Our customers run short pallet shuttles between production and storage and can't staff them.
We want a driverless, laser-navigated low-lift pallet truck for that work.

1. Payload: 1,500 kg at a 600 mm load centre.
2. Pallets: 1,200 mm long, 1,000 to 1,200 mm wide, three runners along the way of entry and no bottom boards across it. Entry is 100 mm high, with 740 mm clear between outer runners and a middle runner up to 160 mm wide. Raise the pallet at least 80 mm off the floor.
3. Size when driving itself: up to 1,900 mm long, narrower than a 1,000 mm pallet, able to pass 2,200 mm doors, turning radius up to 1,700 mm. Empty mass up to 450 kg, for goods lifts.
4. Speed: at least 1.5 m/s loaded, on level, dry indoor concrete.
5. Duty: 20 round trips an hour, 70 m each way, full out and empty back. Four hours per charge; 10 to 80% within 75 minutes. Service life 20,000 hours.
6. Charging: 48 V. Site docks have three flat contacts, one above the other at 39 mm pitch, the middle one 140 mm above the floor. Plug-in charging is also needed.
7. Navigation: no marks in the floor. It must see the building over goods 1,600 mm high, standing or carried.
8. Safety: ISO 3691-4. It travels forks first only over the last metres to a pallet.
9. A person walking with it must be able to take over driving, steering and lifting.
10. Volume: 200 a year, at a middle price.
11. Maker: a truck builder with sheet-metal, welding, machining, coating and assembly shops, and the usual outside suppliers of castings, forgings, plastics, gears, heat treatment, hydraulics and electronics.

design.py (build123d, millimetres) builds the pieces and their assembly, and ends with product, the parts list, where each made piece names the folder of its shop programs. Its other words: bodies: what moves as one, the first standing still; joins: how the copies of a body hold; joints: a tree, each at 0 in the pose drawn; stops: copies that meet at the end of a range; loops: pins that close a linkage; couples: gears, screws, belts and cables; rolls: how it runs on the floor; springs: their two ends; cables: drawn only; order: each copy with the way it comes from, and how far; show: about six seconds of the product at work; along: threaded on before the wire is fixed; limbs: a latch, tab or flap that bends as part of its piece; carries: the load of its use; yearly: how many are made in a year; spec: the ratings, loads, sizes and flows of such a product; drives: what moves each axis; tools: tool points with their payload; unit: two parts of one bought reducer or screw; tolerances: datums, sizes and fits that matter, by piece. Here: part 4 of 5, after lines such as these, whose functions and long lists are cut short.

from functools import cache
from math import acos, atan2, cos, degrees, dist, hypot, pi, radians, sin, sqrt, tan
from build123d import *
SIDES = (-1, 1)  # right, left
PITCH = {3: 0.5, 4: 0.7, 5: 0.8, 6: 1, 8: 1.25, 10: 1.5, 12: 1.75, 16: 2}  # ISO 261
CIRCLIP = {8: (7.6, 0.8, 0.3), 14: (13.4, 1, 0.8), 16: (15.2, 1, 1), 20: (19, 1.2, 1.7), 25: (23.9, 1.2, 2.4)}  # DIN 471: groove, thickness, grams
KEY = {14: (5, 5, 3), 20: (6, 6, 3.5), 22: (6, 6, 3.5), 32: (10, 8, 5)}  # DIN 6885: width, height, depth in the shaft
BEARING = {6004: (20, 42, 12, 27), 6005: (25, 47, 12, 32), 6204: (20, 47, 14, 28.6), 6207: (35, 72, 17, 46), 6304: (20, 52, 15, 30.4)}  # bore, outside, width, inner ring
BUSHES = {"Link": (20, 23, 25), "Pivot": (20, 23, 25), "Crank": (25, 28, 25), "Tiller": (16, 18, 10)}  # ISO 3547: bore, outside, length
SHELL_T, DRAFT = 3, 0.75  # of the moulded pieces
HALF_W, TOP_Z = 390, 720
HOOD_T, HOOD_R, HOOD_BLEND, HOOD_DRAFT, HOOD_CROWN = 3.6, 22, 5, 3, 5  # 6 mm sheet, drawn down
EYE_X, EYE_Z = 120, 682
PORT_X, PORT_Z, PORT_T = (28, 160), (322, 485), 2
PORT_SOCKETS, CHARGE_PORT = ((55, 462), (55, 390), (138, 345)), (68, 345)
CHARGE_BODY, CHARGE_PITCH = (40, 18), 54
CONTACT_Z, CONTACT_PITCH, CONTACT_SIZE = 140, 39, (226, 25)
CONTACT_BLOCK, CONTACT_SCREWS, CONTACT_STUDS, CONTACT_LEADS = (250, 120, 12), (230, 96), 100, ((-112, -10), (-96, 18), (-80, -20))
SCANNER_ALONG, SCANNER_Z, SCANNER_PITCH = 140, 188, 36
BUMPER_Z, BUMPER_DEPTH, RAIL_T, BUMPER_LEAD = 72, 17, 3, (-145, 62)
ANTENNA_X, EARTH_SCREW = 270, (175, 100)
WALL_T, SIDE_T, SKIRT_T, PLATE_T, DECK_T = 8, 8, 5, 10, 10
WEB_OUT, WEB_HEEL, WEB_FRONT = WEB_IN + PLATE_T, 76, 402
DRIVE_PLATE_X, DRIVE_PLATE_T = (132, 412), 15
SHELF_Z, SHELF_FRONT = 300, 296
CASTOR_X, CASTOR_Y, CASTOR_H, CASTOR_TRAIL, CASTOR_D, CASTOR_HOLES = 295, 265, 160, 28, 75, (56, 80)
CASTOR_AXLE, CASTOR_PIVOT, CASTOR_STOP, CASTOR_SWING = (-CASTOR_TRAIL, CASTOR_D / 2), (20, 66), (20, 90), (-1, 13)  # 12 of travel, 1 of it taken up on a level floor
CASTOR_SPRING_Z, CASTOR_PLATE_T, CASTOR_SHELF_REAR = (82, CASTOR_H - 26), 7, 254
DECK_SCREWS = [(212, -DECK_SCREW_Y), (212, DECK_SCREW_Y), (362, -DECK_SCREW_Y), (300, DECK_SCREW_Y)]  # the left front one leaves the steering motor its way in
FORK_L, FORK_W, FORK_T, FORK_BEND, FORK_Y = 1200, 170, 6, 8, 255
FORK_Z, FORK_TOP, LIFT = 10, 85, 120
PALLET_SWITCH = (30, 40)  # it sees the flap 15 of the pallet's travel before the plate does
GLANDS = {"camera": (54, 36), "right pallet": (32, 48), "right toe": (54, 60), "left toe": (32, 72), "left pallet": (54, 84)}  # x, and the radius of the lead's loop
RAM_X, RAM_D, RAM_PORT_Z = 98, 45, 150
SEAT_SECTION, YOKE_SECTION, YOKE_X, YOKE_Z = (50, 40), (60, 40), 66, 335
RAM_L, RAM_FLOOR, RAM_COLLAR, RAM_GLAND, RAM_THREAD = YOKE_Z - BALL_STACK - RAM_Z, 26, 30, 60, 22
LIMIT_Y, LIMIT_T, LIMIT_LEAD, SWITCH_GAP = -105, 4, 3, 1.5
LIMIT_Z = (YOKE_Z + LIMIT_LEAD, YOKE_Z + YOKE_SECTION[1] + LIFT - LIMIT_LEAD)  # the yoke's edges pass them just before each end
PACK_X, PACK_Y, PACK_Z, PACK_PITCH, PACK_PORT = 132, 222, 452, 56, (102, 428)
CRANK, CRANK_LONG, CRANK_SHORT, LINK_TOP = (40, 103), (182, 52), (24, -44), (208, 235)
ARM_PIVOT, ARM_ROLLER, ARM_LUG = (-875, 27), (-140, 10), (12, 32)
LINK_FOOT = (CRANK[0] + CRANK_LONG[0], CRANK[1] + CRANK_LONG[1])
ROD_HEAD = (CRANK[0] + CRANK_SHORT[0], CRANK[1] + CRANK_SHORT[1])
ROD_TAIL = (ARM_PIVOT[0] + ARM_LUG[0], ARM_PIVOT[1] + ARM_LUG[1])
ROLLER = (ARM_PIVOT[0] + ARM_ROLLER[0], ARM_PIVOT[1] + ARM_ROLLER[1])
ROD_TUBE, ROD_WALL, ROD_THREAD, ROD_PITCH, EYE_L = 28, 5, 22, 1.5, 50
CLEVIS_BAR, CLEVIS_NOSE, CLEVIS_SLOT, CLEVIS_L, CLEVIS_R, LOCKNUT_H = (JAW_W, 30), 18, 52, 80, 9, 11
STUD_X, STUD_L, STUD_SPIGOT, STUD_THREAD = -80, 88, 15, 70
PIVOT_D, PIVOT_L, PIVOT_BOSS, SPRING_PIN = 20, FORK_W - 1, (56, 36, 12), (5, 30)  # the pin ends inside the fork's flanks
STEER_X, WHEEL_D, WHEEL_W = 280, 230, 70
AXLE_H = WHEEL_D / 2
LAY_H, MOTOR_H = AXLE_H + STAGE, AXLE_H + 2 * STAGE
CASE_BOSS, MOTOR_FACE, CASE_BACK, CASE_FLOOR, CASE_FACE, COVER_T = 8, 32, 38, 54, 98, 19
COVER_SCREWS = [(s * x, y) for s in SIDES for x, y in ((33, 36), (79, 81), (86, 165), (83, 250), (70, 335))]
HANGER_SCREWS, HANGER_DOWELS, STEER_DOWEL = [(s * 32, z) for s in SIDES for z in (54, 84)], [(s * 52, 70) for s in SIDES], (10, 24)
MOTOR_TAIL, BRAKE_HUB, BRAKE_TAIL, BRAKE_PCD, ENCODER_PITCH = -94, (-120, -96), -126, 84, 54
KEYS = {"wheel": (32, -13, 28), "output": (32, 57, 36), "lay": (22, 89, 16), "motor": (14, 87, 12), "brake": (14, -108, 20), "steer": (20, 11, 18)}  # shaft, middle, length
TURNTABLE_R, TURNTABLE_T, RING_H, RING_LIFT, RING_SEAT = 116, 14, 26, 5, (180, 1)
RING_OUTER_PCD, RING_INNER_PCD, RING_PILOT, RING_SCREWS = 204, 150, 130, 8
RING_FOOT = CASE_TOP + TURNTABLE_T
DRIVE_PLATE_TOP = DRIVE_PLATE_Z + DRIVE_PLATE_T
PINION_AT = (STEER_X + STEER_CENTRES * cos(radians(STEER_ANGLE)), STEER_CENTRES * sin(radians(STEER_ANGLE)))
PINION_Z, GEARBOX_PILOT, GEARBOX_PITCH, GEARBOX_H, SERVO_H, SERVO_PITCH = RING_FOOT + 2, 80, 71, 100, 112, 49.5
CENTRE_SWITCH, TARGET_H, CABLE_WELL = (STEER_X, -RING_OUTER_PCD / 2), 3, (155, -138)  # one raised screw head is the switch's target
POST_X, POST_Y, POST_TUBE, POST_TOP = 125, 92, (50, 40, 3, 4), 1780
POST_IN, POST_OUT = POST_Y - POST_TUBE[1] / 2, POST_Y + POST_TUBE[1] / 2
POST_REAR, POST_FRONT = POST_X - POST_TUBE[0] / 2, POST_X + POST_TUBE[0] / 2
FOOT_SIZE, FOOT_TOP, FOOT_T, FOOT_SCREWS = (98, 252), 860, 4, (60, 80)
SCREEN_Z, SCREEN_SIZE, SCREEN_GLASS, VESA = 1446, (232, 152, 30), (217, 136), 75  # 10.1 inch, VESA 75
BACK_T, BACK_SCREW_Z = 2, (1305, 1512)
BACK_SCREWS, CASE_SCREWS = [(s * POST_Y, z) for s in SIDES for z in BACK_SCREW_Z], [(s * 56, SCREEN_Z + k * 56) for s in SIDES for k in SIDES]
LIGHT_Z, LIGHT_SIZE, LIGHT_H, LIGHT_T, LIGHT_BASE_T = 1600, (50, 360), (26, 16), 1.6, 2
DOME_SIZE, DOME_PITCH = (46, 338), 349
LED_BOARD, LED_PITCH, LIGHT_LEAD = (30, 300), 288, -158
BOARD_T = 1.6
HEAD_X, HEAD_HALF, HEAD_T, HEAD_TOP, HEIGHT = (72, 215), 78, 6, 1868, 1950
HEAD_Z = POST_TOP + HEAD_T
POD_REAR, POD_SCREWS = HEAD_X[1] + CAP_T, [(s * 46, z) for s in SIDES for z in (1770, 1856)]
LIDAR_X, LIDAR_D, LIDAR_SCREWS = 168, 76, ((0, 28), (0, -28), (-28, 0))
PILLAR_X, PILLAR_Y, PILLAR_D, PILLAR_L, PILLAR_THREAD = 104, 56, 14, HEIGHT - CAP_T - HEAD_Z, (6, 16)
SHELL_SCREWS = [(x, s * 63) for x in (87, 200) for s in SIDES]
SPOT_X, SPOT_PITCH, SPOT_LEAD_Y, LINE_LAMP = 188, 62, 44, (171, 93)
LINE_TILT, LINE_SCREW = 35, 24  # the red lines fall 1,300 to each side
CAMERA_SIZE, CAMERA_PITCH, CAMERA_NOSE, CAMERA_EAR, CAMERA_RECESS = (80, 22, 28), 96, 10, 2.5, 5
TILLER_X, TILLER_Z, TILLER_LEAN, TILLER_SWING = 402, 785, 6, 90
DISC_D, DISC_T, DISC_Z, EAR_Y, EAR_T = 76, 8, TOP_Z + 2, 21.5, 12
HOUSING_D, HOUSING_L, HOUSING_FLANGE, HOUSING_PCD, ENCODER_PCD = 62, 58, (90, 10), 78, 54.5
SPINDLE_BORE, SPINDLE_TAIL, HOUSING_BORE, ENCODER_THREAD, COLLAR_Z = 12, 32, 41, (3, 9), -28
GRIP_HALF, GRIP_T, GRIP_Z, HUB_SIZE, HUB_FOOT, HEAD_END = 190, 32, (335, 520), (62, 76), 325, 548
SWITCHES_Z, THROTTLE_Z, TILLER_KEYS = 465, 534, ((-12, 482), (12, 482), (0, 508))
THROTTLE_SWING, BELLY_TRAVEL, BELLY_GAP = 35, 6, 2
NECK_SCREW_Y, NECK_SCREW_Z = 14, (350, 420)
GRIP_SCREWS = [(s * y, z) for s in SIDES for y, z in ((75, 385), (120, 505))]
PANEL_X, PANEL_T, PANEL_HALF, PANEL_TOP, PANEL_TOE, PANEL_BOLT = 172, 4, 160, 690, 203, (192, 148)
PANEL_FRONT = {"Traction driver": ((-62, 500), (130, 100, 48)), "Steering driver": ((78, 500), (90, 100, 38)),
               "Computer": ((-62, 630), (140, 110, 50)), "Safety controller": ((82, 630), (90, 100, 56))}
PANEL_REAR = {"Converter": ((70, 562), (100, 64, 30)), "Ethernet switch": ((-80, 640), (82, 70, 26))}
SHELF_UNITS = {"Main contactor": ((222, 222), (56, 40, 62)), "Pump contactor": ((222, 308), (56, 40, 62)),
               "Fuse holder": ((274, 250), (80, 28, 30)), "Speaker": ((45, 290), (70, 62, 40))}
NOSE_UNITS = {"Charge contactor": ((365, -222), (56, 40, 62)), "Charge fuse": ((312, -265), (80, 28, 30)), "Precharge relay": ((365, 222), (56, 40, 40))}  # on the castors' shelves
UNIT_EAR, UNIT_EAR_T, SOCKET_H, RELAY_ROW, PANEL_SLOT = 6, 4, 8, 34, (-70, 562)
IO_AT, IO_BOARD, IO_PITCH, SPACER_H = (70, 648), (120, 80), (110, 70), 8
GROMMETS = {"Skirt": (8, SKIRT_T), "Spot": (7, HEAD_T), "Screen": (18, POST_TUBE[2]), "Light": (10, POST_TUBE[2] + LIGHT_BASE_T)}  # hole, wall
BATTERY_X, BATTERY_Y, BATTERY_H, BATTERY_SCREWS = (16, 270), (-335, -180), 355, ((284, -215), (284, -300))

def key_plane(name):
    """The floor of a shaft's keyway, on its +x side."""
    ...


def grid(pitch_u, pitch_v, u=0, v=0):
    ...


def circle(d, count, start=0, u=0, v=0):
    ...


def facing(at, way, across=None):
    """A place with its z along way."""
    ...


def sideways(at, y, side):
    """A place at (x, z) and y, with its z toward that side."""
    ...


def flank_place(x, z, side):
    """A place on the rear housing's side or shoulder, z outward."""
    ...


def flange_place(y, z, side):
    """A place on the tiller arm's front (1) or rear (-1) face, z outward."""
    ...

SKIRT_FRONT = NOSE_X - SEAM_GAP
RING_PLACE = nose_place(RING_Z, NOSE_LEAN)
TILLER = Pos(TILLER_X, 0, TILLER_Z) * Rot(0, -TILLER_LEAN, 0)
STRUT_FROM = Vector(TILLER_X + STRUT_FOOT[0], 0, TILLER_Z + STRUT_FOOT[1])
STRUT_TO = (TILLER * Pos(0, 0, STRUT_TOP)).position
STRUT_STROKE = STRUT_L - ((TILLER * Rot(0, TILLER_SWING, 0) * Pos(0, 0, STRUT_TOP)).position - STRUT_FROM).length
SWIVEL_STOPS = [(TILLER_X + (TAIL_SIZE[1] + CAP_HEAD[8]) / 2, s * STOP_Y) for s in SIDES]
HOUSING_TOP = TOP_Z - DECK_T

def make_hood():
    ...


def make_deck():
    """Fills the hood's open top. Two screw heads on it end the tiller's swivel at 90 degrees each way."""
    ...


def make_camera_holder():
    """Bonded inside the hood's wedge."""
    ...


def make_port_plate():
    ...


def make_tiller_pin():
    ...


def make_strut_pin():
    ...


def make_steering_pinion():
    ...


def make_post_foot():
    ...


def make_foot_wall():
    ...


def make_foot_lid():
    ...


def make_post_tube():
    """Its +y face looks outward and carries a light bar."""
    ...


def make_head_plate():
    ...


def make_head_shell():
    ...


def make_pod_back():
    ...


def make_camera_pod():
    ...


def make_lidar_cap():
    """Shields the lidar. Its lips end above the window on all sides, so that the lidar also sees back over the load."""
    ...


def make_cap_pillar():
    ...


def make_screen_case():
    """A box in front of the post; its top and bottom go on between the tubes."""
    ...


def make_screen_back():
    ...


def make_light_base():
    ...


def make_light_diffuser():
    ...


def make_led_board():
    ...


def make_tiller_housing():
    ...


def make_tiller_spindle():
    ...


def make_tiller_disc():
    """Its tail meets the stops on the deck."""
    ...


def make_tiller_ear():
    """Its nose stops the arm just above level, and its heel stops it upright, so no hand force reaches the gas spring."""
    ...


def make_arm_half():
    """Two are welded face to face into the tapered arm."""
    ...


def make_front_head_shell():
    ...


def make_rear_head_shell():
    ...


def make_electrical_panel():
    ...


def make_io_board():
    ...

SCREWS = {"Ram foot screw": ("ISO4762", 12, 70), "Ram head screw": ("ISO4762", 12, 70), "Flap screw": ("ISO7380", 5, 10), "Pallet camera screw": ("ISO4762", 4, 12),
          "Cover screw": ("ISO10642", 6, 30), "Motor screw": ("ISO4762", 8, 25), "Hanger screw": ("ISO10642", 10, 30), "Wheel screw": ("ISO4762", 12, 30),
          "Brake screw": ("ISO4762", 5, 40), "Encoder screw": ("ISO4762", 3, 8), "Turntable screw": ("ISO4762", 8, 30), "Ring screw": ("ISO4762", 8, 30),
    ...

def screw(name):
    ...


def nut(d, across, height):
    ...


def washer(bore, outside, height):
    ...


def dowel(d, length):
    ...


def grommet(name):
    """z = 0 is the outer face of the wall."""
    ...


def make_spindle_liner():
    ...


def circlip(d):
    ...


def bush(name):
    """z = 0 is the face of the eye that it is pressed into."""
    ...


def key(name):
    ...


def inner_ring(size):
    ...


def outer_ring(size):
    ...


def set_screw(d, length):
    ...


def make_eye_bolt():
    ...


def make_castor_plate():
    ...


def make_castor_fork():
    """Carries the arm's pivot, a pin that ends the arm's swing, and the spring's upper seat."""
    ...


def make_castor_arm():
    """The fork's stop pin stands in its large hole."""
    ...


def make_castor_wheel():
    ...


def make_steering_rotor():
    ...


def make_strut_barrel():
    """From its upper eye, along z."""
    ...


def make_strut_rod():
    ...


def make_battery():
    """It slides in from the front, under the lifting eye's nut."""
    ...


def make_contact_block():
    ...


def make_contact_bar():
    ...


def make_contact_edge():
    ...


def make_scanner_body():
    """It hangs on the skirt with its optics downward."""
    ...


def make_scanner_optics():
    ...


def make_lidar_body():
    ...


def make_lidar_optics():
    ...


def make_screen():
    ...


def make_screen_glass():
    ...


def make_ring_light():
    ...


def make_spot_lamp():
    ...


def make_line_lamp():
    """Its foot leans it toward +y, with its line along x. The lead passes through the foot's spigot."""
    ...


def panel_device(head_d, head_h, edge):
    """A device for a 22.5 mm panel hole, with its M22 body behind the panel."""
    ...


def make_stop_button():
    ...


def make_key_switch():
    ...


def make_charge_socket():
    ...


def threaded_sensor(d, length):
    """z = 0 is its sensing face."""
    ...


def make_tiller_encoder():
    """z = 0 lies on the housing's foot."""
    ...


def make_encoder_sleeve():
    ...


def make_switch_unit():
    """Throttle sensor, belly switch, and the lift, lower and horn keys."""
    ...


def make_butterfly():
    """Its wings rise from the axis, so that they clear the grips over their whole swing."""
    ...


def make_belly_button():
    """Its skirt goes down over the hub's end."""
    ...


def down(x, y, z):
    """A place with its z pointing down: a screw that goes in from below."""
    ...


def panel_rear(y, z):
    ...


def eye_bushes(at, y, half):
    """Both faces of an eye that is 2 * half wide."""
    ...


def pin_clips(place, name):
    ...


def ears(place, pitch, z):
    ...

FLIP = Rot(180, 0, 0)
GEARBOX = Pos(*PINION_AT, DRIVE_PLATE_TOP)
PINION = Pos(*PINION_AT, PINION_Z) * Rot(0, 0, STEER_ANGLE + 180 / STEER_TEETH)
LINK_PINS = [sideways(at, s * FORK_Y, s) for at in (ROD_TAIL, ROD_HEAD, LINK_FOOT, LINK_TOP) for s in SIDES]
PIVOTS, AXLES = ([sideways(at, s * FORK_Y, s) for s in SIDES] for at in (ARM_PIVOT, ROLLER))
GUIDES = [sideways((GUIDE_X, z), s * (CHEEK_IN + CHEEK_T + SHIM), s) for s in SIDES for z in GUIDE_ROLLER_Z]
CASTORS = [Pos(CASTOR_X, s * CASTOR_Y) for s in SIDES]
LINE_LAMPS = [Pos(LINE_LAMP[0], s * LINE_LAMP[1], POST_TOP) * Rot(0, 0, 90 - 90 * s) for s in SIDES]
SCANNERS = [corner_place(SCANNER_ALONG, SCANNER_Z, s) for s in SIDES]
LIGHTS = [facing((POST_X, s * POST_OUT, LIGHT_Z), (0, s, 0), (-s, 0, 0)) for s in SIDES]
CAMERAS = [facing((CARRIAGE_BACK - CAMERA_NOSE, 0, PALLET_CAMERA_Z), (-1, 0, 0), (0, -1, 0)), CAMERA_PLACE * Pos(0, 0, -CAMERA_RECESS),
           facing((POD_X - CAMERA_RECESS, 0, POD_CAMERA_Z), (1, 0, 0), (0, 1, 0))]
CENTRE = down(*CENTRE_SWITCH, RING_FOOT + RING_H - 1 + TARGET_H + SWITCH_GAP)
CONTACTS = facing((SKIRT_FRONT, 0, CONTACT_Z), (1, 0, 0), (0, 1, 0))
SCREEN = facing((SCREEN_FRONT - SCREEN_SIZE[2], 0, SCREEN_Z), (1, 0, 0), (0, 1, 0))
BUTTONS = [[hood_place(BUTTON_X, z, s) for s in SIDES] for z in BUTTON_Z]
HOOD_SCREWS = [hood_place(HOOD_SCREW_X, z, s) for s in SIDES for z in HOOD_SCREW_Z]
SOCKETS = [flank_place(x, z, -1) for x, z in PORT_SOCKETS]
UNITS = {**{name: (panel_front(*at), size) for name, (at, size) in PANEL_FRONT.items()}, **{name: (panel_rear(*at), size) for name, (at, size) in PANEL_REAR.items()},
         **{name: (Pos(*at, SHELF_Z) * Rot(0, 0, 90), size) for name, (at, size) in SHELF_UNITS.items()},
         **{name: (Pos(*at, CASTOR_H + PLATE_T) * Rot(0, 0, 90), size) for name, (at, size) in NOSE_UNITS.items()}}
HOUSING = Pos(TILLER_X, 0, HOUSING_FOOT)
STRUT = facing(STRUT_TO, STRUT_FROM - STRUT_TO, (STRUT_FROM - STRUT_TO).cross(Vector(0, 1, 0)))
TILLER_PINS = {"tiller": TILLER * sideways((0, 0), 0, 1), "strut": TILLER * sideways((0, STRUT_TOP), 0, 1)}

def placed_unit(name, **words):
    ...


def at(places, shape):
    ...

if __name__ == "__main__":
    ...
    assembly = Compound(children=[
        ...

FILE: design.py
        GEARBOX * Pos(0, 0, GEARBOX_H) * make_steering_rotor(),  # Steering rotor-1
        *at([GEARBOX * Pos(x, y, GEARBOX_H + 6) for x, y in grid(SERVO_PITCH, SERVO_PITCH)], screw("Servo screw")),  # Servo screw
        *at([GEARBOX * Pos(x, y, 8) for x, y in grid(GEARBOX_PITCH, GEARBOX_PITCH)], screw("Gearbox screw")),  # Gearbox screw
        PINION * make_steering_pinion(),  # Steering pinion-1
        PINION * key_plane("steer").location * key("steer"),  # Steering key-1
        PINION * FLIP * washer(6.4, 26, 2),  # Pinion washer-1
        PINION * FLIP * Pos(0, 0, 2) * screw("Pinion screw"),  # Pinion screw-1
        CENTRE * threaded_sensor(12, 30),  # Centre switch-1
        Pos(*CENTRE_SWITCH, RING_FOOT + RING_H - 9) * washer(8.4, 13, TARGET_H),  # Target spacer-1
        *at([*[facing((DRIVE_PLATE_X[0], LIMIT_Y, z), (1, 0, 0)) for z in LIMIT_Z], Pos(*CENTRE_SWITCH, DRIVE_PLATE_TOP)], nut(12, 17, 4)),  # Switch nut
        *at(CASTORS, make_castor_plate()),  # Castor plate
        *at(CASTORS, make_castor_fork()),  # Castor fork
        *at(CASTORS, make_castor_arm()),  # Castor arm
        *at([p * Pos(-CASTOR_TRAIL, 0, CASTOR_SPRING_Z[0]) for p in CASTORS], washer(13, 22, CASTOR_SPRING_Z[1] - CASTOR_SPRING_Z[0])),  # Castor spring
        *at([p * sideways(CASTOR_AXLE, 0, 1) for p in CASTORS], make_castor_wheel()),  # Castor wheel
        *at([p * down(x, y, CASTOR_H - CASTOR_PLATE_T) for p in CASTORS for x, y in grid(*CASTOR_HOLES)], screw("Castor screw")),  # Castor screw

        Pos(0, 0, SHELF_Z) * make_battery(),  # Battery-1
        *at([Pos(x, y, SHELF_Z + 3) for x, y in BATTERY_SCREWS], screw("Battery screw")),  # Battery screw
        Location() * make_electrical_panel(),  # Electrical panel-1
        *at([Pos(PANEL_BOLT[0], s * PANEL_BOLT[1], DRIVE_PLATE_TOP + PANEL_T) for s in SIDES], screw("Panel bolt")),  # Panel bolt
        placed_unit("Traction driver", fins=True),  # Traction driver-1
        placed_unit("Steering driver", fins=True),  # Steering driver-1
        placed_unit("Computer", fins=True),  # Computer-1
        placed_unit("Safety controller", rows=(0, RELAY_ROW)),  # Safety controller-1
        placed_unit("Converter", fins=True),  # Converter-1
        placed_unit("Ethernet switch"),  # Ethernet switch-1
        placed_unit("Main contactor"),  # Main contactor-1
        placed_unit("Pump contactor"),  # Pump contactor-1
        placed_unit("Fuse holder"),  # Fuse holder-1
        placed_unit("Speaker"),  # Speaker-1
        placed_unit("Charge contactor"),  # Charge contactor-1
        placed_unit("Charge fuse"),  # Charge fuse-1
        placed_unit("Precharge relay"),  # Precharge relay-1
        *at([p for name in (*PANEL_FRONT, *PANEL_REAR) for p in ears(UNITS[name][0], UNITS[name][1][0] + 2 * UNIT_EAR, UNIT_EAR_T)], screw("Unit screw")),  # Unit screw
        *at([p for name in (*SHELF_UNITS, *NOSE_UNITS) for p in ears(UNITS[name][0], UNITS[name][1][0] + 2 * UNIT_EAR, UNIT_EAR_T)], screw("Shelf screw")),  # Shelf screw
        panel_rear(*IO_AT) * Pos(0, 0, SPACER_H) * make_io_board(),  # IO board-1
        *at([panel_rear(y, z) * Pos(0, 0, -PANEL_T) for y, z in grid(*IO_PITCH, *IO_AT)], washer(3, 4.2, PANEL_T + SPACER_H)),  # Board standoff
        *at([panel_rear(y, z) * Pos(0, 0, SPACER_H + BOARD_T) for y, z in grid(*IO_PITCH, *IO_AT)], screw("Board screw")),  # Board screw
        CONTACTS * make_contact_block(),  # Contact block-1
        *at([CONTACTS * Pos(0, k * CONTACT_PITCH, CONTACT_BLOCK[2]) for k in (-1, 0, 1)], make_contact_bar()),  # Contact bar
        *at([CONTACTS * Pos(u, v, -SKIRT_T) * FLIP for u, v in grid(*CONTACT_SCREWS)], screw("Contact screw")),  # Contact screw
        *at(SCANNERS, make_scanner_body()),  # Scanner body
        *at(SCANNERS, make_scanner_optics()),  # Scanner optics
        *at([p for place in SCANNERS for p in ears(place * FLIP, SCANNER_PITCH, SKIRT_T)], screw("Scanner screw")),  # Scanner screw
        Location() * make_contact_edge(),  # Contact edge-1

        facing((SKIRT_FRONT, *BUMPER_LEAD), (1, 0, 0)) * grommet("Skirt"),  # Skirt grommet-1
        facing((SKIRT_FRONT, *EARTH_SCREW), (1, 0, 0)) * screw("Earth screw"),  # Earth screw-1
        Location() * make_port_plate(),  # Port plate-1
        *at([p * Pos(0, 0, PORT_T) for p in SOCKETS], panel_device(28, 10, 3)),  # Service socket
        flank_place(*CHARGE_PORT, -1) * Pos(0, 0, PORT_T) * make_charge_socket(),  # Charge socket-1
        *at(ears(flank_place(*CHARGE_PORT, -1), CHARGE_PITCH, PORT_T + 3), screw("Port screw")),  # Port screw
        *at([flank_place(EYE_X, EYE_Z, s) * Rot(0, 0, 90) for s in SIDES], make_eye_bolt()),  # Eye bolt
        *at([flank_place(EYE_X, EYE_Z, s) * FLIP * Pos(0, 0, SIDE_T) for s in SIDES], nut(16, 24, 14.8)),  # Eye nut

        Location() * make_hood(),  # Hood-1
        *at(HOOD_SCREWS, washer(6.4, 18, 1.6)),  # Hood washer
        *at([p * Pos(0, 0, 1.6) for p in HOOD_SCREWS], screw("Hood screw")),  # Hood screw
        RING_PLACE * make_ring_light(),  # Ring light-1
        CAMERAS[1] * Pos(0, 0, -CAMERA_NOSE) * make_camera_holder(),  # Camera holder-1
        *at(BUTTONS[0], make_stop_button()),  # Stop button
        *at(BUTTONS[1], panel_device(28, 10, 3)),  # Reset button
        *at(BUTTONS[2], make_key_switch()),  # Key switch
        Pos(0, 0, HOUSING_TOP) * make_deck(),  # Deck-1
        *at([Pos(x, y, TOP_Z) for x, y in DECK_SCREWS], screw("Deck screw")),  # Deck screw
        Pos(ANTENNA_X, 0, TOP_Z) * panel_device(48, 26, 8),  # Antenna-1
        *at([p * FLIP * Pos(0, 0, HOOD_T) for row in BUTTONS for p in row] + [p * FLIP * Pos(0, 0, SIDE_T) for p in SOCKETS] + [down(ANTENNA_X, 0, HOUSING_TOP)], nut(22, 27, 5)),  # Panel nut

        Pos(POST_X, 0, TOP_Z) * make_post_foot(),  # Post foot-1
        *at([Pos(POST_X, 0, TOP_Z) * Rot(0, 0, 90 * s) for s in SIDES], make_foot_wall()),  # Foot wall
        Pos(POST_X, 0, FOOT_TOP - FOOT_T) * make_foot_lid(),  # Foot lid-1
        *at([Pos(POST_X, s * POST_Y) * Rot(0, 0, 90 - 90 * s) for s in SIDES], make_post_tube()),  # Post tube
        Pos(0, 0, POST_TOP) * make_head_plate(),  # Head plate-1
        *at([down(x, y, TOP_Z - PLATE_T) for x, y in grid(*FOOT_SCREWS, POST_X)], screw("Post screw")),  # Post screw
        Location() * make_screen_case(),  # Screen case-1
        Pos(POST_REAR - BACK_T, 0) * make_screen_back(),  # Screen back-1
        SCREEN * make_screen(),  # Screen-1
        SCREEN * make_screen_glass(),  # Screen glass-1
        *at([SCREEN * Pos(u, v, -SHELL_T) * FLIP for u, v in grid(VESA, VESA)], screw("Screen screw")),  # Screen screw
        *at([facing((POST_REAR - BACK_T, y, z), (-1, 0, 0)) for y, z in BACK_SCREWS], screw("Back screw")),  # Back screw
        *at([facing((POST_REAR - BACK_T, y, z), (-1, 0, 0)) for y, z in CASE_SCREWS], screw("Case screw")),  # Case screw
        *at(LIGHTS, make_light_base()),  # Light base
        *at([p * Pos(0, LIGHT_LEAD, LIGHT_BASE_T) for p in LIGHTS], grommet("Light")),  # Light grommet
        sideways((POST_X, SCREEN_Z), -POST_IN, 1) * grommet("Screen"),  # Screen grommet-1
        *at([p * Pos(0, 0, LIGHT_BASE_T) for p in LIGHTS], make_led_board()),  # LED board
        *at([p * Pos(0, s * LED_PITCH / 2, LIGHT_BASE_T + BOARD_T) for p in LIGHTS for s in SIDES], screw("Light screw")),  # Light screw
        *at([p * Pos(0, 0, LIGHT_BASE_T) for p in LIGHTS], make_light_diffuser()),  # Light diffuser
        *at([p * Pos(0, s * DOME_PITCH / 2, LIGHT_BASE_T + LIGHT_T) for p in LIGHTS for s in SIDES], screw("Diffuser screw")),  # Diffuser screw
        Location() * make_head_shell(),  # Head shell-1
        *at([Pos(x, y, HEAD_Z + SHELL_T) for x, y in SHELL_SCREWS], screw("Shell screw")),  # Shell screw
        Pos(HEAD_X[1], 0) * make_pod_back(),  # Pod back-1
        Location() * make_camera_pod(),  # Camera pod-1
        *at([facing((HEAD_X[1], y, z), (-1, 0, 0)) for y, z in POD_SCREWS], screw("Pod screw")),  # Pod screw
        Pos(LIDAR_X, 0, HEAD_Z) * make_lidar_body(),  # Lidar body-1
        Pos(LIDAR_X, 0, HEAD_TOP + 4) * make_lidar_optics(),  # Lidar optics-1
        *at([down(LIDAR_X + x, y, POST_TOP) for x, y in LIDAR_SCREWS], screw("Lidar screw")),  # Lidar screw
        *at([Pos(PILLAR_X, s * PILLAR_Y, HEAD_Z) for s in SIDES], make_cap_pillar()),  # Cap pillar
        *at([down(PILLAR_X, s * PILLAR_Y, POST_TOP) for s in SIDES] + [Pos(PILLAR_X, s * PILLAR_Y, HEIGHT) for s in SIDES], screw("Pillar screw")),  # Pillar screw
        Location() * make_lidar_cap(),  # Lidar cap-1
        Pos(SPOT_X, 0, POST_TOP) * make_spot_lamp(),  # Spot lamp-1
        *at([down(SPOT_X, s * SPOT_PITCH / 2, POST_TOP - 3) for s in SIDES], screw("Spot screw")),  # Spot screw
        Pos(SPOT_X, SPOT_LEAD_Y, HEAD_Z) * grommet("Spot"),  # Spot grommet-1
        *at(LINE_LAMPS, make_line_lamp()),  # Line lamp
        *at([p * down(0, -LINE_SCREW, -3) for p in LINE_LAMPS], screw("Lamp screw")),  # Lamp screw

        HOUSING * make_tiller_housing(),  # Tiller housing-1
        *at([Pos(x, y, TOP_Z) for x, y in circle(HOUSING_PCD, 4, 45, TILLER_X)], screw("Housing screw")),  # Housing screw
        *at([HOUSING * Pos(0, 0, z) for z in (0, HOUSING_L - BEARING[6005][2])], inner_ring(6005)),  # Tiller bearing inner
        *at([HOUSING * Pos(0, 0, z) for z in (0, HOUSING_L - BEARING[6005][2])], outer_ring(6005)),  # Tiller bearing outer
        HOUSING * make_tiller_spindle(),  # Tiller spindle-1
        HOUSING * FLIP * circlip(25),  # Spindle circlip-1
        HOUSING * make_tiller_encoder(),  # Tiller encoder-1
        HOUSING * make_encoder_sleeve(),  # Encoder sleeve-1
        HOUSING * sideways((0, COLLAR_Z), 16, 1) * set_screw(4, 6),  # Set screw-1
        Pos(TILLER_X, 0, DISC_Z + DISC_T - 2) * make_spindle_liner(),  # Spindle liner-1
        *at([HOUSING * down(x, y, -24) for x, y in circle(ENCODER_PCD, 2, 90)], screw("Tiller encoder screw")),  # Tiller encoder screw
        Pos(TILLER_X, 0, DISC_Z) * make_tiller_disc(),  # Tiller disc-1
        *at([Pos(x, y, TOP_Z) for x, y in SWIVEL_STOPS], screw("Swivel stop")),  # Swivel stop
        *at([Pos(TILLER_X, s * EAR_Y, TILLER_Z) for s in SIDES], make_tiller_ear()),  # Tiller ear
        *at(eye_bushes((TILLER_X, TILLER_Z), 0, EAR_Y + EAR_T / 2), bush("Tiller")),  # Tiller bush
        sideways((STRUT_FROM.X, STRUT_FROM.Z), -27.5, 1) * dowel(8, 55),  # Strut dowel-1
        *at([TILLER * Rot(0, 0, 90 - 90 * s) for s in SIDES], make_arm_half()),  # Arm half
        TILLER_PINS["tiller"] * make_tiller_pin(),  # Tiller pin-1
        *at(pin_clips(TILLER_PINS["tiller"], "tiller"), circlip(16)),  # Tiller circlip
        TILLER_PINS["strut"] * make_strut_pin(),  # Strut pin-1
        *at(pin_clips(TILLER_PINS["strut"], "strut"), circlip(8)),  # Strut circlip
        STRUT * make_strut_barrel(),  # Strut barrel-1
        STRUT * make_strut_rod(),  # Strut rod-1
        TILLER * make_front_head_shell(),  # Front head shell-1
        TILLER * make_rear_head_shell(),  # Rear head shell-1
        *at([TILLER * facing((SHELL_T, y, z), (1, 0, 0)) for y, z in GRIP_SCREWS], screw("Grip screw")),  # Grip screw
        *at([TILLER * flange_place(k * NECK_SCREW_Y, z, s) * Pos(0, 0, SHELL_T) for s in SIDES for z in NECK_SCREW_Z for k in SIDES], screw("Neck screw")),  # Neck screw
        TILLER * make_switch_unit(),  # Switch unit-1
        TILLER * make_butterfly(),  # Butterfly-1
        TILLER * make_belly_button(),  # Belly button-1
    ])


# The product

BLACK, STEEL, ZINC = "#1d1e21 paint", "steel", "zinc steel"
S235, S355, SHAFTING, GEAR_STEEL = "mild steel S235", "structural steel S355", "hardened shaft steel", "case-hardening steel 16MnCr5"
MADE = {
    (S235, BLACK): ["Base plate", "Rear wall", "Hatch", "Hatch tab", "Right side plate", "Left side plate", "Roof", "Skirt", "Bumper rail", "Battery shelf", "Contactor shelf", "Castor shelf", "Deck tab",
                    "Hood bracket", "Sensor strip", "Deck", "Post foot", "Foot wall", "Foot lid", "Post tube", "Head plate", "Pod back", "Screen back", "Light base", "Lidar cap", "Arm half", "Fork",
                    "Fork conduit", "Frame bridge", "Carriage bridge"],
    (S355, BLACK): ["Web", "Guide channel", "Seat bar", "Drive plate", "Link lug", "Carriage plate", "Cheek", "Yoke", "Shaft lug", "Pivot boss", "Tiller disc", "Tiller ear", "Tiller spindle"],
    (S355, ZINC): ["Crank tube", "Crank plate", "Link", "Rod eye", "Rod tube", "Rod stud", "Clevis", "Turntable"],
    (S235, "#0b0d18 paint"): ["Port plate"],
    ("cast steel", BLACK): ["Fork toe", "Roller arm"],
    (SHAFTING, STEEL): ["Roller axle", "Tiller pin", "Strut pin"],
    ("alloy steel 42CrMo4", STEEL): ["Wheel shaft", "Link pin", "Pivot pin", "Long shaft"],
    (GEAR_STEEL, STEEL): ["Layshaft", "Output gear", "Lay gear", "Motor pinion", "Steering pinion"],
    ("cast iron", "dark grey paint"): ["Gear case"],
    ("aluminium 6061-T6", "aluminium"): ["Gear cover", "Tiller housing"],
    ("aluminium 6061-T6", "black anodised aluminium"): ["Cap pillar"],
    ("stainless spring steel 301", "stainless steel"): ["Right pallet flap", "Left pallet flap"],
    (S235, ZINC): ["Electrical panel"],
    ("ABS", "#b9bbbd paint"): ["Hood"],
    ("PC", "#f4fff2 plastic"): ["Light diffuser"],
    ("PA12", "#1d1e21 plastic"): ["Camera holder"],
    ("ABS", "#1d1e21 plastic"): ["Head shell", "Camera pod", "Screen case"],
    ("PA6-GF30", "#1d1e21 plastic"): ["Front head shell", "Rear head shell"],
    ("FR4", "green plastic"): ["IO board"],
    ("FR4", "white plastic"): ["LED board"],
}


def thread(d, start, end, male=False, pitch=None):
    return {"male": male, "d": d, "pitch": pitch or PITCH[d], "from": list(start), "to": list(end)}


def upright_threads(d, places, z0, z1):
    return [thread(d, (x, y, z0), (x, y, z1)) for x, y in places]


def bought(name, finish, grams, material="steel", threads=(), **words):
    return {"bought": name, "finish": finish, "material": material, "grams": grams, **({"threads": list(threads)} if threads else {}), **words}


def panel_part(name, finish, grams):
    return bought(name, finish, grams, "PA6", [thread(22, (0, 0, 0), (0, 0, -26), True, 1.5)])


def proximity(reach):
    return bought(f"inductive proximity switch M12x1, flush, 24 V PNP, range {reach} mm", "stainless steel", 25, threads=[thread(12, (0, 0, 0), (0, 0, -30), True, 1)])


def clip(d):
    return bought(f"circlip DIN 471 {d}x{CIRCLIP[d][1]}", "blackened steel", CIRCLIP[d][2], "spring steel", flexible=True)


def parallel_key(name):
    d, _, length = KEYS[name]
    return bought(f"parallel key DIN 6885 A {KEY[d][0]}x{KEY[d][1]}x{length}", STEEL, round(KEY[d][0] * KEY[d][1] * length * 0.007))


def linkage_bush(name):
    """At the rated load they bear 48 MPa at most, and need no grease."""
    bore, outside, length = BUSHES[name]
    return bought(f"self-lubricating bush ISO 3547 {bore}x{outside}x{length}, steel with a woven PTFE liner, 140 MPa moving", STEEL, round((outside ** 2 - bore ** 2) * length * 0.0055))


BLACK_PLASTIC, GREY_PLASTIC, PU = "black plastic", "grey plastic", "#c8761e plastic"
GUIDE_BEARING, CASTOR, CYLINDER = "combined bearing 52.5 mm with M16 stud", "sprung swivel castor 75x35 polyurethane, 300 kg, 650 N preload, 50 N/mm", "single-acting hydraulic cylinder 45x120 with wiper, 16 MPa"
POWER_PACK, WHEEL = "hydraulic power pack 48 V 840 W, 1 cm3 gear pump, 14 MPa relief, 24 V lowering valve with 4 L/min flow regulator, 0.7 L tank", "drive wheel 230x70, polyurethane on ductile iron, 1:10 taper bore"
TRACTION_MOTOR, BRAKE = "brushless servo motor 48 V 1570 W, 5 N m, 3000 rpm, sealed shaft", "spring-applied brake 24 V 30 W, 16 N m"
SLEWING_RING, GEARBOX_UNIT = "sealed crossed-roller slewing ring, 123 teeth module 2, one dowel hole", "planetary gearbox 35:1, 90 mm flange, keyed input"
STEERING_MOTOR, GAS_SPRING = "brushless servo motor 48 V 400 W, 1.27 N m, 3000 rpm, two-channel absolute safety encoder, spring-applied brake 24 V 8 W, 1.3 N m", "gas spring 8/19, 450 N, with end stops"
CHARGE_PLATE, SCANNER, LIDAR = "three-pole charging contact plate 60 V 50 A", "safety laser scanner 270 degrees, 24 V 4 W", "navigation lidar 360 degrees, 40 m, 24 V 10 W"
TOUCH_SCREEN, ANGLE_ENCODER, SWITCH_SET = "10.1 inch touch screen 24 V 8 W", "hollow-shaft absolute encoder 20 mm, 24 V, with friction seal", "tiller switch set 24 V: throttle, belly switch, keys, tilt sensor"
BALL_JOINT = "spherical washer and conical seat DIN 6319 C13 and D14.2, hardened"

BOUGHT = {
    **{name: {"bought": f"{standard} {'' if standard == 'TAPPING' else 'M'}{d}x{length}"} for name, (standard, d, length) in SCREWS.items()},
    **{f"{name} bearing {ring}": {"bought": f"BEARING {size}"} for name, size in (("Roller", 6204), ("Gear", 6004), ("Tiller", 6005)) for ring in ("inner", "outer")},
    "Wheel bearing inner": bought("ball bearing 6207", STEEL, 95), "Wheel bearing outer": bought("ball bearing 6207", STEEL, 190),
    "Tail bearing inner": bought("ball bearing 6304", STEEL, 45), "Tail bearing outer": bought("ball bearing 6304", STEEL, 95),
    "Breather": bought("gearbox breather plug M12", "brass", 18, "brass", [thread(12, (0, 0, 0), (0, 0, -10), True)]),
    "Ball washer": bought(BALL_JOINT, "blackened steel", 6), "Ball seat": bought(BALL_JOINT, "blackened steel", 11),
    "Ram buffer": bought("buffer washer 12.5x24x3, polyurethane 90 Shore A", PU, 1, "TPU"),
    "Spring pin": bought(f"coiled spring pin ISO 8750 {SPRING_PIN[0]}x{SPRING_PIN[1]}", "blackened steel", 3, "spring steel"),
    **{f"{name} dowel": {"bought": f"ISO2338 {STEER_DOWEL[0]}x{STEER_DOWEL[1]}"} for name in ("Hanger", "Ring")},
    "Pallet switch nut": bought("sensor locknut M30x1.5", "stainless steel", 16, threads=[thread(PALLET_SWITCH[0], (0, 0, 0), (0, 0, 5), pitch=1.5)]),
    "Guide nut": {"bought": "ISO4032 M16"}, "Eye nut": {"bought": "ISO4032 M16"}, "Oil plug": {"bought": "ISO4026 M12x12"},
    "Cover dowel": {"bought": "ISO2338 6x20"}, "Strut dowel": {"bought": "ISO2338 8x55"}, "Board standoff": {"bought": "STANDOFF M3x12"},
    "Rod locknut": bought("thin nut DIN 439 M22x1.5", ZINC, 40, threads=[thread(ROD_THREAD, (0, 0, 0), (0, 0, LOCKNUT_H), pitch=ROD_PITCH)]),
    **{f"{name} nut": bought(f"sensor locknut M{d}x1", "stainless steel", d - 8, threads=[thread(d, (0, 0, 0), (0, 0, 4), pitch=1)]) for name, d in (("Switch", 12), ("Photocell", 18))},
    "Panel nut": bought("panel nut M22x1.5", BLACK_PLASTIC, 3, "PA6", [thread(22, (0, 0, 0), (0, 0, 5), pitch=1.5)]),
    "Eye bolt": bought("lifting eye bolt DIN 580 M16", ZINC, 280, threads=[thread(16, (0, 0, 0), (0, 0, -27), True)]),
    "Hood washer": bought("large washer ISO 7093 M6", "stainless steel", 2.8), "Set screw": {"bought": "ISO4026 M4x6"},
    **{f"{name} grommet": bought(f"cable grommet for a {d} mm hole in {t} mm", "black rubber", 1, "rubber EPDM") for name, (d, t) in GROMMETS.items()},
    "Guide shim": bought("shim ring DIN 988 16x22x1", STEEL, 1.4), "Gland": {"bought": "GLAND M12"},
    "Target spacer": bought("spacer sleeve 8.4x13x3", ZINC, 2), "Roller spacer": bought("support washer DIN 988 20x28x2", STEEL, 5), "Wheel washer": bought("shaft end washer 13x45x6", ZINC, 69), "Pinion washer": bought("shaft end washer 6.4x26x2", ZINC, 8),
    **{f"{name} bush": linkage_bush(name) for name in ("Link", "Pivot", "Crank")}, "Tiller bush": bought("flanged bronze bush 16x18x10", "bronze", 6, "phosphor bronze"),
    **{f"{name} circlip": clip(d) for name, d in (("Link", 20), ("Axle", 20), ("Shaft", 25), ("Motor", 14), ("Brake", 14), ("Spindle", 25), ("Tiller", 16), ("Strut", 8))},
    **{f"{name.title()} key": parallel_key(name) for name in ("wheel", "output", "lay", "motor", "brake")}, "Steering key": parallel_key("steer"),
    "Lip seal": bought("radial shaft seal 35x62x7", "black rubber", 25, "rubber NBR"),
    "Guide stud": bought(GUIDE_BEARING, STEEL, 200, threads=[thread(16, (0, 0, -10), (0, 0, -30), True)]), "Guide roller": bought(GUIDE_BEARING, STEEL, 220),
    "Load roller": bought("load roller 74x93, polyurethane on steel", PU, 950),
    "Castor plate": bought(CASTOR, ZINC, 600), "Castor fork": bought(CASTOR, ZINC, 560), "Castor arm": bought(CASTOR, ZINC, 300), "Castor spring": bought(CASTOR, STEEL, 55, "spring steel"), "Castor wheel": bought(CASTOR, PU, 450),
    "Ram barrel": bought(CYLINDER, BLACK, 2000, threads=upright_threads(12, [(0, 0)], 0, RAM_THREAD)),
    "Ram": bought(CYLINDER, "chrome", 2550, threads=upright_threads(12, [(0, 0)], RAM_L, RAM_L - RAM_THREAD)),
    "Pump block": bought(POWER_PACK, "aluminium", 2200, "aluminium", [*[thread(8, (s * PACK_PITCH / 2, WEB_OUT - PACK_Y, 0), (s * PACK_PITCH / 2, WEB_OUT - PACK_Y + 18, 0)) for s in SIDES],
                                                                       thread(13.2, *[(PACK_PORT[0] - PACK_X, WEB_OUT - PACK_Y + y, PACK_PORT[1] - PACK_Z) for y in (0, 13)], pitch=1.337)]),
    "Pump motor": bought(POWER_PACK, BLACK, 3400), "Oil tank": bought(POWER_PACK, "#e8e2c8 plastic", 800, "HDPE"),
    "Hose elbow": bought("swivel elbow G1/4", ZINC, 90, threads=[thread(13.2, (0, 0, 0), (0, 0, -11), True, 1.337)]),
    "Wheel centre": bought(WHEEL, "dark grey paint", 5600, "ductile iron"), "Wheel tyre": bought(WHEEL, PU, 850, "TPU"),
    "Traction stator": bought(TRACTION_MOTOR, BLACK, 5600, threads=upright_threads(5, circle(BRAKE_PCD, 3, 30), MOTOR_TAIL, MOTOR_TAIL + 11)),
    "Traction rotor": bought(TRACTION_MOTOR, STEEL, 2800),
    "Brake body": bought(BRAKE, ZINC, 1400, threads=upright_threads(3, [(s * ENCODER_PITCH / 2, 0) for s in SIDES], BRAKE_TAIL, BRAKE_TAIL + 7)), "Brake disc": bought(BRAKE, STEEL, 120),
    "Motor encoder": bought("two-channel magnetic safety encoder 5 V, bearingless, two outputs", BLACK_PLASTIC, 40, "PA6"),
    "Slewing gear": bought(SLEWING_RING, STEEL, 4300),
    "Slewing hub": bought(SLEWING_RING, STEEL, 2600, threads=upright_threads(8, circle(RING_INNER_PCD, RING_SCREWS, 180 / RING_SCREWS), RING_LIFT + RING_H, RING_LIFT + RING_H - 19)),
    "Gearbox case": bought(GEARBOX_UNIT, "aluminium", 1900, threads=upright_threads(5, grid(SERVO_PITCH, SERVO_PITCH), GEARBOX_H, GEARBOX_H - 15)),
    "Gearbox output": bought(GEARBOX_UNIT, STEEL, 700, threads=upright_threads(6, [(0, 0)], 0.5, 17)), "Gearbox sun": bought(GEARBOX_UNIT, STEEL, 170),
    "Steering stator": bought(STEERING_MOTOR, BLACK, 1350), "Steering rotor": bought(STEERING_MOTOR, STEEL, 400),
    "Strut barrel": bought(GAS_SPRING, BLACK, 160), "Strut rod": bought(GAS_SPRING, "chrome", 70),
    "Battery": bought("LiFePO4 battery 48 V 40 Ah with protection, thermistor, CAN, key input and switched charging port, 100 A peak, 30 A charge", "#24508c paint", 22000),
    "Traction driver": bought("servo driver 48 V 50 A, 100 A peak, 24 V logic supply, safe torque off, 24 V brake output", "aluminium", 900, "aluminium"),
    "Steering driver": bought("servo driver 48 V 12 A, 30 A peak, 20 A fuse, 24 V logic supply, safe torque off, 24 V brake output", "aluminium", 450, "aluminium"),
    "Computer": bought("fanless navigation computer 24 V 30 W with Wi-Fi and CAN", "dark grey paint", 1100, "aluminium"),
    "Safety controller": bought("two-channel safety controller 24 V 6 W with speed and angle monitor and force-guided relays", "yellow plastic", 400, "PC"),
    "Converter": bought("DC converter 48 V to 24 V 240 W, fused", "aluminium", 400, "aluminium"), "Ethernet switch": bought("Ethernet switch 8 ports, 24 V power over Ethernet, 4 W", "dark grey paint", 250),
    "Main contactor": bought("contactor 48 V 150 A, 24 V coil", BLACK_PLASTIC, 400), "Pump contactor": bought("contactor 48 V 80 A, 24 V coil", BLACK_PLASTIC, 350),
    "Fuse holder": bought("fuse holder with 80 A slow fuse, 58 V", "red plastic", 120, "PA6"), "Speaker": bought("voice alarm speaker 24 V 5 W", BLACK_PLASTIC, 180, "ABS"),
    "Charge contactor": bought("contactor 48 V 80 A, 24 V coil", BLACK_PLASTIC, 350), "Charge fuse": bought("fuse holder with 63 A fuse, 58 V", "red plastic", 120, "PA6"),
    "Precharge relay": bought("precharge relay 48 V with 22 ohm 50 W resistor, 24 V coil", "aluminium", 150, "aluminium"),
    "Contact block": bought(CHARGE_PLATE, BLACK_PLASTIC, 520, "PA6", upright_threads(5, grid(*CONTACT_SCREWS), 0, 9)), "Contact bar": bought(CHARGE_PLATE, "#d8d8d4 paint", 200, "copper"),
    "Contact edge": bought("safety contact edge 37x17 with adhesive foot, 8.2 kohm", "#26272a rubber", 900, "rubber EPDM"),
    "Scanner body": bought(SCANNER, "aluminium", 220, "aluminium", upright_threads(4, [(s * SCANNER_PITCH / 2, 0) for s in SIDES], 0, 9)), "Scanner optics": bought(SCANNER, BLACK_PLASTIC, 60, "PC"),
    "Lidar body": bought(LIDAR, BLACK, 600, "aluminium", upright_threads(5, LIDAR_SCREWS, 0, 9)), "Lidar optics": bought(LIDAR, "#101828 plastic", 200, "PC"),
    "Camera": bought("3D depth camera 24 V 4 W, Ethernet", "#101012 plastic", 90, "aluminium"),
    "Screen": bought(TOUCH_SCREEN, BLACK_PLASTIC, 900, "ABS", upright_threads(4, grid(VESA, VESA), 0, 9)), "Screen glass": bought(TOUCH_SCREEN, "#d5e0fa plastic", 110, "glass"),
    "Ring light": bought("LED ring light 180 mm, 24 V 3 W, self-adhesive", "white plastic", 20, "PC"),
    "Spot lamp": bought("LED floor spot lamp 24 V 5 W", BLACK, 130, "aluminium"),
    "Line lamp": bought("red line lamp 24 V 3 W on a 35 degree foot", "#e0405a plastic", 45, "aluminium"),
    "Stop button": panel_part("emergency stop button 22 mm, two NC contacts", "#b5484f plastic", 50), "Reset button": panel_part("push button 22 mm", BLACK_PLASTIC, 25),
    "Key switch": panel_part("key selector switch 22 mm", BLACK_PLASTIC, 45), "Service socket": panel_part("capped panel socket 22 mm", "stainless steel", 35),
    "Antenna": panel_part("Wi-Fi puck antenna", BLACK_PLASTIC, 60), "Charge socket": bought("charging socket 50 A with cap", GREY_PLASTIC, 60, "PC"),
    "Pallet switch": bought("inductive proximity switch M30x1.5, flush, factor 1, 24 V PNP, range 15 mm", "stainless steel", 110,
                            threads=[thread(PALLET_SWITCH[0], (0, 0, 0), (0, 0, -PALLET_SWITCH[1]), True, 1.5)]),
    "Lift switch": proximity(2), "Centre switch": proximity(2),
    "Photocell": bought("diffuse photocell M18x1, 24 V PNP", "#5a1014 plastic", 45, threads=[thread(18, (0, 0, 0), (0, 0, -50), True, 1)]),
    "Reflector": bought("self-adhesive reflector 38x50", "white plastic", 3, "acrylic"),
    "Tiller encoder": bought(ANGLE_ENCODER, "aluminium", 150, "aluminium"), "Encoder sleeve": bought(ANGLE_ENCODER, STEEL, 70, threads=[thread(4, (0, 10, COLLAR_Z), (0, 16, COLLAR_Z))]),
    "Spindle liner": bought("push-in cable sleeve for a 12 mm bore", "black rubber", 1, "rubber EPDM"),
    "Switch unit": bought(SWITCH_SET, GREY_PLASTIC, 140, "PA6"), "Butterfly": bought(SWITCH_SET, "#8b8e92 plastic", 60, "PA6"), "Belly button": bought(SWITCH_SET, "#d03a50 plastic", 35, "PA6"),
}
PIECES = {**{name: {"folder": name.lower().replace(" ", "_"), "material": material, "finish": finish} for (material, finish), names in MADE.items() for name in names}, **BOUGHT}
for name in ("Hood screw", "Earth screw"):
    PIECES[name]["finish"] = "stainless steel"
PIECES["Rod stud"]["threads"] = [thread(ROD_THREAD, (0, 0, STUD_L), (0, 0, STUD_L - STUD_THREAD), True, ROD_PITCH)]
PIECES["Clevis"]["threads"] = [thread(ROD_THREAD, (-CLEVIS_L, 0, 0), (-CLEVIS_SLOT, 0, 0), pitch=ROD_PITCH)]


def copies(name, *numbers):
    return [f"{name}-{n}" for n in numbers]


def every(name, count):
    return copies(name, *range(1, count + 1))


def one(*names):
    return [f"{name}-1" for name in names]


def pair(name, k):
    """The k-th pair of copies."""
    return copies(name, 2 * k - 1, 2 * k)


HANDS = ((1, "right", -1), (2, "left", 1))  # copy number, name, side

BODIES = {
    "frame": one("Base plate"),
    "carriage": [*one("Carriage plate", "Carriage bridge", "Yoke", "Right pallet flap", "Left pallet flap", "Camera", "Long shaft", "Ram", "Ram head screw"), *every("Flap screw", 4), *every("Guide stud", 4),
                 *every("Guide nut", 4), *every("Guide shim", 4), *every("Gland", len(GLANDS)), *every("Pivot boss", 4), "Ball washer-2", "Ball seat-2", "Ram buffer-2",
                 *[c for name in ("Fork", "Fork toe", "Fork conduit", "Cheek", "Shaft lug", "Pallet switch", "Pallet switch nut", "Photocell", "Photocell nut", "Reflector", "Pallet camera screw", "Pivot pin", "Spring pin", "Shaft circlip") for c in every(name, 2)]],
    **{f"guide roller {n}": copies("Guide roller", n) for n in range(1, 5)},
    "crank": ["Crank tube-1", *every("Crank plate", 2), *copies("Link bush", 3, 4, 5, 6), *every("Crank bush", 2)],
    "steering": [*one("Gear case", "Gear cover", "Breather", "Wheel bearing outer", "Tail bearing outer", "Lip seal", "Traction stator", "Brake body", "Motor encoder", "Turntable", "Slewing gear", "Target spacer"),
                 *every("Cover screw", len(COVER_SCREWS)), *every("Cover dowel", 2), *every("Oil plug", 2), *every("Gear bearing outer", 2), *every("Motor screw", 4), *every("Brake screw", 3),
                 *every("Encoder screw", 2), *every("Hanger screw", 4), *every("Hanger dowel", 2), "Ring dowel-1", *every("Turntable screw", RING_SCREWS)],
    "wheel": one("Wheel shaft", "Output gear", "Output key", "Wheel bearing inner", "Tail bearing inner", "Wheel centre", "Wheel tyre", "Wheel key", "Wheel washer", "Wheel screw"),
    "layshaft": [*one("Layshaft", "Lay gear", "Lay key"), *every("Gear bearing inner", 2)],
    "traction rotor": one("Traction rotor", "Motor pinion", "Motor key", "Motor circlip", "Brake disc", "Brake key", "Brake circlip"),
    "steering pinion": one("Gearbox output", "Steering pinion", "Steering key", "Pinion washer", "Pinion screw"),
    "steering rotor": one("Steering rotor", "Gearbox sun"),
    "tiller foot": [*one("Tiller spindle", "Spindle circlip", "Encoder sleeve", "Set screw", "Spindle liner", "Tiller disc", "Strut dowel"), *every("Tiller bearing inner", 2), *every("Tiller ear", 2), *every("Tiller bush", 2)],
    "tiller": [*one("Tiller pin", "Strut pin", "Front head shell", "Rear head shell", "Switch unit"), *every("Neck screw", 8), *every("Arm half", 2),
               *every("Tiller circlip", 2), *every("Strut circlip", 2), *every("Grip screw", 4)],
    "strut barrel": one("Strut barrel"), "strut rod": one("Strut rod"), "butterfly": one("Butterfly"), "belly button": one("Belly button"),
}
for n, hand, _ in HANDS:
    BODIES[f"{hand} link"] = [*pair("Link", n), *copies("Link pin", n + 4, n + 6), *pair("Link circlip", n + 4), *pair("Link circlip", n + 6)]
    BODIES[f"{hand} rod"] = [*[f"{name}-{n}" for name in ("Rod eye", "Rod tube", "Rod stud", "Rod locknut", "Clevis", "Link bush")], f"Link pin-{n + 2}", *pair("Link circlip", n + 2)]
    BODIES[f"{hand} arm"] = [*[f"{name}-{n}" for name in ("Roller arm", "Link pin", "Roller axle")], *[c for name in ("Pivot bush", "Link circlip", "Axle circlip", "Roller bearing inner", "Roller spacer") for c in pair(name, n)]]
    BODIES[f"{hand} roller"] = [f"Load roller-{n}", *pair("Roller bearing outer", n)]
    BODIES[f"{hand} castor"] = [f"Castor fork-{n}", f"Castor spring-{n}"]
    BODIES[f"{hand} castor arm"], BODIES[f"{hand} castor wheel"] = copies("Castor arm", n), copies("Castor wheel", n)


def joined(how, first, *others):
    return [[other, first, how] for other in others]


JOINS = [  # welds are MAG fillets
    *joined("weld", "Base plate-1", *every("Web", 2), *one("Seat bar", "Rear wall", "Right side plate", "Left side plate", "Skirt", "Bumper rail")),
    *joined("weld", "Rear wall-1", *every("Web", 2), *every("Hatch tab", 3), *one("Roof", "Right side plate", "Left side plate", "Frame bridge")), *joined("weld", "Drive plate-1", "Sensor strip-1"),
    *joined("weld", "Carriage plate-1", *every("Fork", 2), *every("Cheek", 2), *every("Shaft lug", 2)), *joined("weld", "Yoke-1", *every("Cheek", 2)),  # legs of 10, unbroken round the cheeks' and lugs' noses
    ["Carriage bridge-1", "Cheek-2", "weld"], *joined("weld", "Roof-1", *one("Right side plate", "Left side plate")),
    ["Battery shelf-1", "Right side plate-1", "weld"], ["Contactor shelf-1", "Left side plate-1", "weld"],
    *joined("weld", "Crank tube-1", *every("Crank plate", 2)), *joined("press", "Crank tube-1", *every("Crank bush", 2)),
    *joined("weld", "Post foot-1", *every("Post tube", 2), *every("Foot wall", 2)), *joined("weld", "Foot lid-1", *every("Foot wall", 2), *every("Post tube", 2)), *joined("weld", "Head plate-1", *every("Post tube", 2), "Pod back-1"),
    *joined("weld", "Tiller disc-1", "Tiller spindle-1", *every("Tiller ear", 2)), ["Arm half-1", "Arm half-2", "weld"], ["Foot wall-1", "Foot wall-2", "weld"],
    *joined("press", "Strut dowel-1", *every("Tiller ear", 2)), *joined("press", "Tiller housing-1", *every("Tiller bearing outer", 2)),
    *joined("press", "Tiller spindle-1", *every("Tiller bearing inner", 2), "Spindle liner-1"),
    *joined("press", "Gear case-1", "Lip seal-1", *every("Cover dowel", 2), *every("Hanger dowel", 2)), ["Ring dowel-1", "Turntable-1", "press"],
    *joined("press", "Wheel shaft-1", *one("Wheel bearing inner", "Tail bearing inner", "Output gear")), *joined("press", "Layshaft-1", *every("Gear bearing inner", 2), "Lay gear-1"),
    ["Motor pinion-1", "Traction rotor-1", "press"], ["Steering pinion-1", "Gearbox output-1", "press"],
    *joined("press", "Electrical panel-1", *every("Board standoff", 4)),
    *joined("glue", "Hood-1", "Ring light-1", "Camera holder-1"), ["Contact edge-1", "Bumper rail-1", "glue"],
]
for clip_name, pin_name, count in (("Link", "Link pin", 8), ("Axle", "Roller axle", 2), ("Shaft", "Long shaft", 1), ("Tiller", "Tiller pin", 1), ("Strut", "Strut pin", 1)):
    JOINS += [join for n in range(1, count + 1) for join in joined("snap", f"{pin_name}-{n}", *pair(f"{clip_name} circlip", n))]
for n, shelf_name in ((1, "Battery shelf-1"), (2, "Contactor shelf-1")):
    JOINS += [*joined("weld", f"Web-{n}", *pair("Guide channel", n), "Drive plate-1", "Seat bar-1", "Roof-1", shelf_name, f"Castor shelf-{n}", *copies("Deck tab", n, n + 2)),
              *joined("weld", shelf_name, "Rear wall-1", f"Link lug-{n}", f"Hood bracket-{n}"), [f"Fork conduit-{n}", f"Fork-{n}", "weld"], [f"Castor shelf-{n}", "Skirt-1", "weld"], [f"Fork toe-{n}", f"Fork-{n}", "weld"],
              *joined("weld", f"Rod tube-{n}", f"Rod eye-{n}", f"Rod stud-{n}"), [f"Link bush-{n}", f"Rod eye-{n}", "press"],
              *joined("press", f"Crank plate-{n}", *copies("Link bush", n + 2, n + 4)), [f"Link bush-{n + 6}", f"Link lug-{n}", "press"],
              *joined("weld", f"Fork-{n}", *pair("Pivot boss", n)), [f"Spring pin-{n}", f"Pivot boss-{2 * n}", "press"],
              *joined("press", f"Roller arm-{n}", *pair("Pivot bush", n)), *joined("press", f"Load roller-{n}", *pair("Roller bearing outer", n)),
              [f"Tiller bush-{n}", f"Tiller ear-{n}", "press"], [f"Reflector-{n}", f"Fork-{n}", "glue"]]

X, Y, Z = (1, 0, 0), (0, 1, 0), (0, 0, 1)
FRONT, REAR, LEFT, RIGHT, ABOVE, BELOW = X, (-1, 0, 0), Y, (0, -1, 0), Z, (0, 0, -1)


def hinge(name, on, moves, point, axis, **words):
    return {"name": name, "type": "hinge", "on": on, "moves": moves, "at": list(point), "axis": list(axis), **words}


def across(point, y):
    return point[0], y, point[1]


JOINTS = [
    hinge("steering", "frame", "steering", (STEER_X, 0, RING_FOOT + RING_H / 2), Z, range=[-90, 90]),
    hinge("traction", "steering", "wheel", (STEER_X, 0, AXLE_H), Y),
    {"name": "lift", "type": "slide", "on": "frame", "moves": "carriage", "at": [RAM_X, 0, YOKE_Z], "axis": Z, "range": [0, LIFT]},
    hinge("layshaft", "steering", "layshaft", (STEER_X, -CASE_FLOOR, LAY_H), Y), hinge("traction rotor", "steering", "traction rotor", (STEER_X, 0, MOTOR_H), Y),
    hinge("steering pinion", "frame", "steering pinion", (*PINION_AT, DRIVE_PLATE_TOP), Z), hinge("steering rotor", "frame", "steering rotor", (*PINION_AT, DRIVE_PLATE_TOP + GEARBOX_H), Z),
    hinge("crank", "carriage", "crank", across(CRANK, 0), Y),
    *[hinge(f"guide roller {n}", "carriage", f"guide roller {n}", (place * Pos(0, 0, 15)).position, Y) for n, place in enumerate(GUIDES, 1)],
    hinge("tiller swivel", "frame", "tiller foot", (TILLER_X, 0, HOUSING_TOP), Z, range=[-90, 90], holds_by="hand"),
    hinge("tiller tilt", "tiller foot", "tiller", (TILLER_X, 0, TILLER_Z), Y, range=[0, TILLER_SWING], holds_by="hand"),  # let go, the gas spring stands it up
    hinge("throttle", "tiller", "butterfly", (TILLER * Pos(0, 0, THROTTLE_Z)).position, Y, range=[-THROTTLE_SWING, THROTTLE_SWING], holds_by="hand"),
    {"name": "belly", "type": "slide", "on": "tiller", "moves": "belly button", "at": list((TILLER * Pos(0, 0, HEAD_END)).position), "axis": list(-Plane(TILLER).z_dir),
     "range": [0, BELLY_TRAVEL], "holds_by": "hand"},
    hinge("strut eye", "tiller", "strut barrel", STRUT_TO, Y),
    {"name": "strut", "type": "slide", "on": "strut barrel", "moves": "strut rod", "at": list(STRUT_TO), "axis": list((STRUT_TO - STRUT_FROM).normalized()), "range": [0, STRUT_STROKE]},
]
LOOPS = [{"between": ["strut rod", "tiller foot"], "at": list(STRUT_FROM), "axis": Y}]
for _, hand, s in HANDS:
    JOINTS += [hinge(f"{hand} link", "frame", f"{hand} link", across(LINK_TOP, s * FORK_Y), Y), hinge(f"{hand} rod", "crank", f"{hand} rod", across(ROD_HEAD, s * FORK_Y), Y),
               hinge(f"{hand} arm", "carriage", f"{hand} arm", across(ARM_PIVOT, s * FORK_Y), Y), hinge(f"{hand} roller", f"{hand} arm", f"{hand} roller", across(ROLLER, s * FORK_Y), Y),
               hinge(f"{hand} castor", "frame", f"{hand} castor", (CASTOR_X, s * CASTOR_Y, CASTOR_H - 16), Z),
               hinge(f"{hand} castor arm", f"{hand} castor", f"{hand} castor arm", (CASTOR_X + CASTOR_PIVOT[0], s * CASTOR_Y, CASTOR_PIVOT[1]), Y, range=list(CASTOR_SWING)),
               hinge(f"{hand} castor wheel", f"{hand} castor arm", f"{hand} castor wheel", (CASTOR_X - CASTOR_TRAIL, s * CASTOR_Y, CASTOR_D / 2), Y)]
    LOOPS += [{"between": [f"{hand} link", "crank"], "at": across(LINK_FOOT, s * FORK_Y), "axis": Y}, {"between": [f"{hand} rod", f"{hand} arm"], "at": across(ROD_TAIL, s * FORK_Y), "axis": Y}]


def put(names, way=None, travel=60):
    step = {"put": [names] if isinstance(names, str) else list(names)}
    return {**step, "from": list(way), "travel": travel} if way else step


def thread_in(names, *moves):
    """Put by several straight moves, given from the place outward."""
    return {**put(names), "path": [list(move) for move in moves]}


def group(name, *steps):
    return {"group": name, "steps": list(steps)}


def from_sides(names, travel=60):
    """The first from the right, the second from the left."""
    return [put(name, way, travel) for name, way in zip(names, (RIGHT, LEFT))]


def outward(place):
    return tuple(Plane(place).z_dir)


def inward(place):
    return tuple(-Plane(place).z_dir)


def pinned(pin_name, rings, place, travel):
    """A pin from its place's inner side, then circlips on each end in turn."""
    return [put(pin_name, inward(place), travel), *[put(ring, (outward if k % 2 else inward)(place), 12) for k, ring in enumerate(rings)]]


def bearing(name, n):
    return [f"{name} bearing inner-{n}", f"{name} bearing outer-{n}"]


def roller_gear(n):
    """A push rod with its roller arm and roller."""
    axle = AXLES[n - 1]
    return [
        group(f"rod {n}", put(f"Rod tube-{n}"), put(f"Rod eye-{n}", REAR), put(f"Rod stud-{n}", FRONT), put(f"Link bush-{n}", RIGHT), put(f"Rod locknut-{n}", FRONT), put(f"Clevis-{n}", FRONT)),
        group(f"roller {n}", put(f"Load roller-{n}"), put(bearing("Roller", 2 * n - 1), inward(axle)), put(bearing("Roller", 2 * n), outward(axle))),
        group(f"arm {n}", put(f"Roller arm-{n}"), *from_sides(pair("Pivot bush", n)), put(f"@roller {n}", REAR, 100), put(pair("Roller spacer", n), REAR),
              *pinned(f"Roller axle-{n}", pair("Axle circlip", n), axle, 160), put(f"@rod {n}", ABOVE), *pinned(f"Link pin-{n}", pair("Link circlip", n), LINK_PINS[n - 1], 120)),
        put(f"@arm {n}", BELOW, 120), put(f"Pivot pin-{n}", outward(PIVOTS[n - 1]), 200), put(f"Spring pin-{n}", BELOW)]
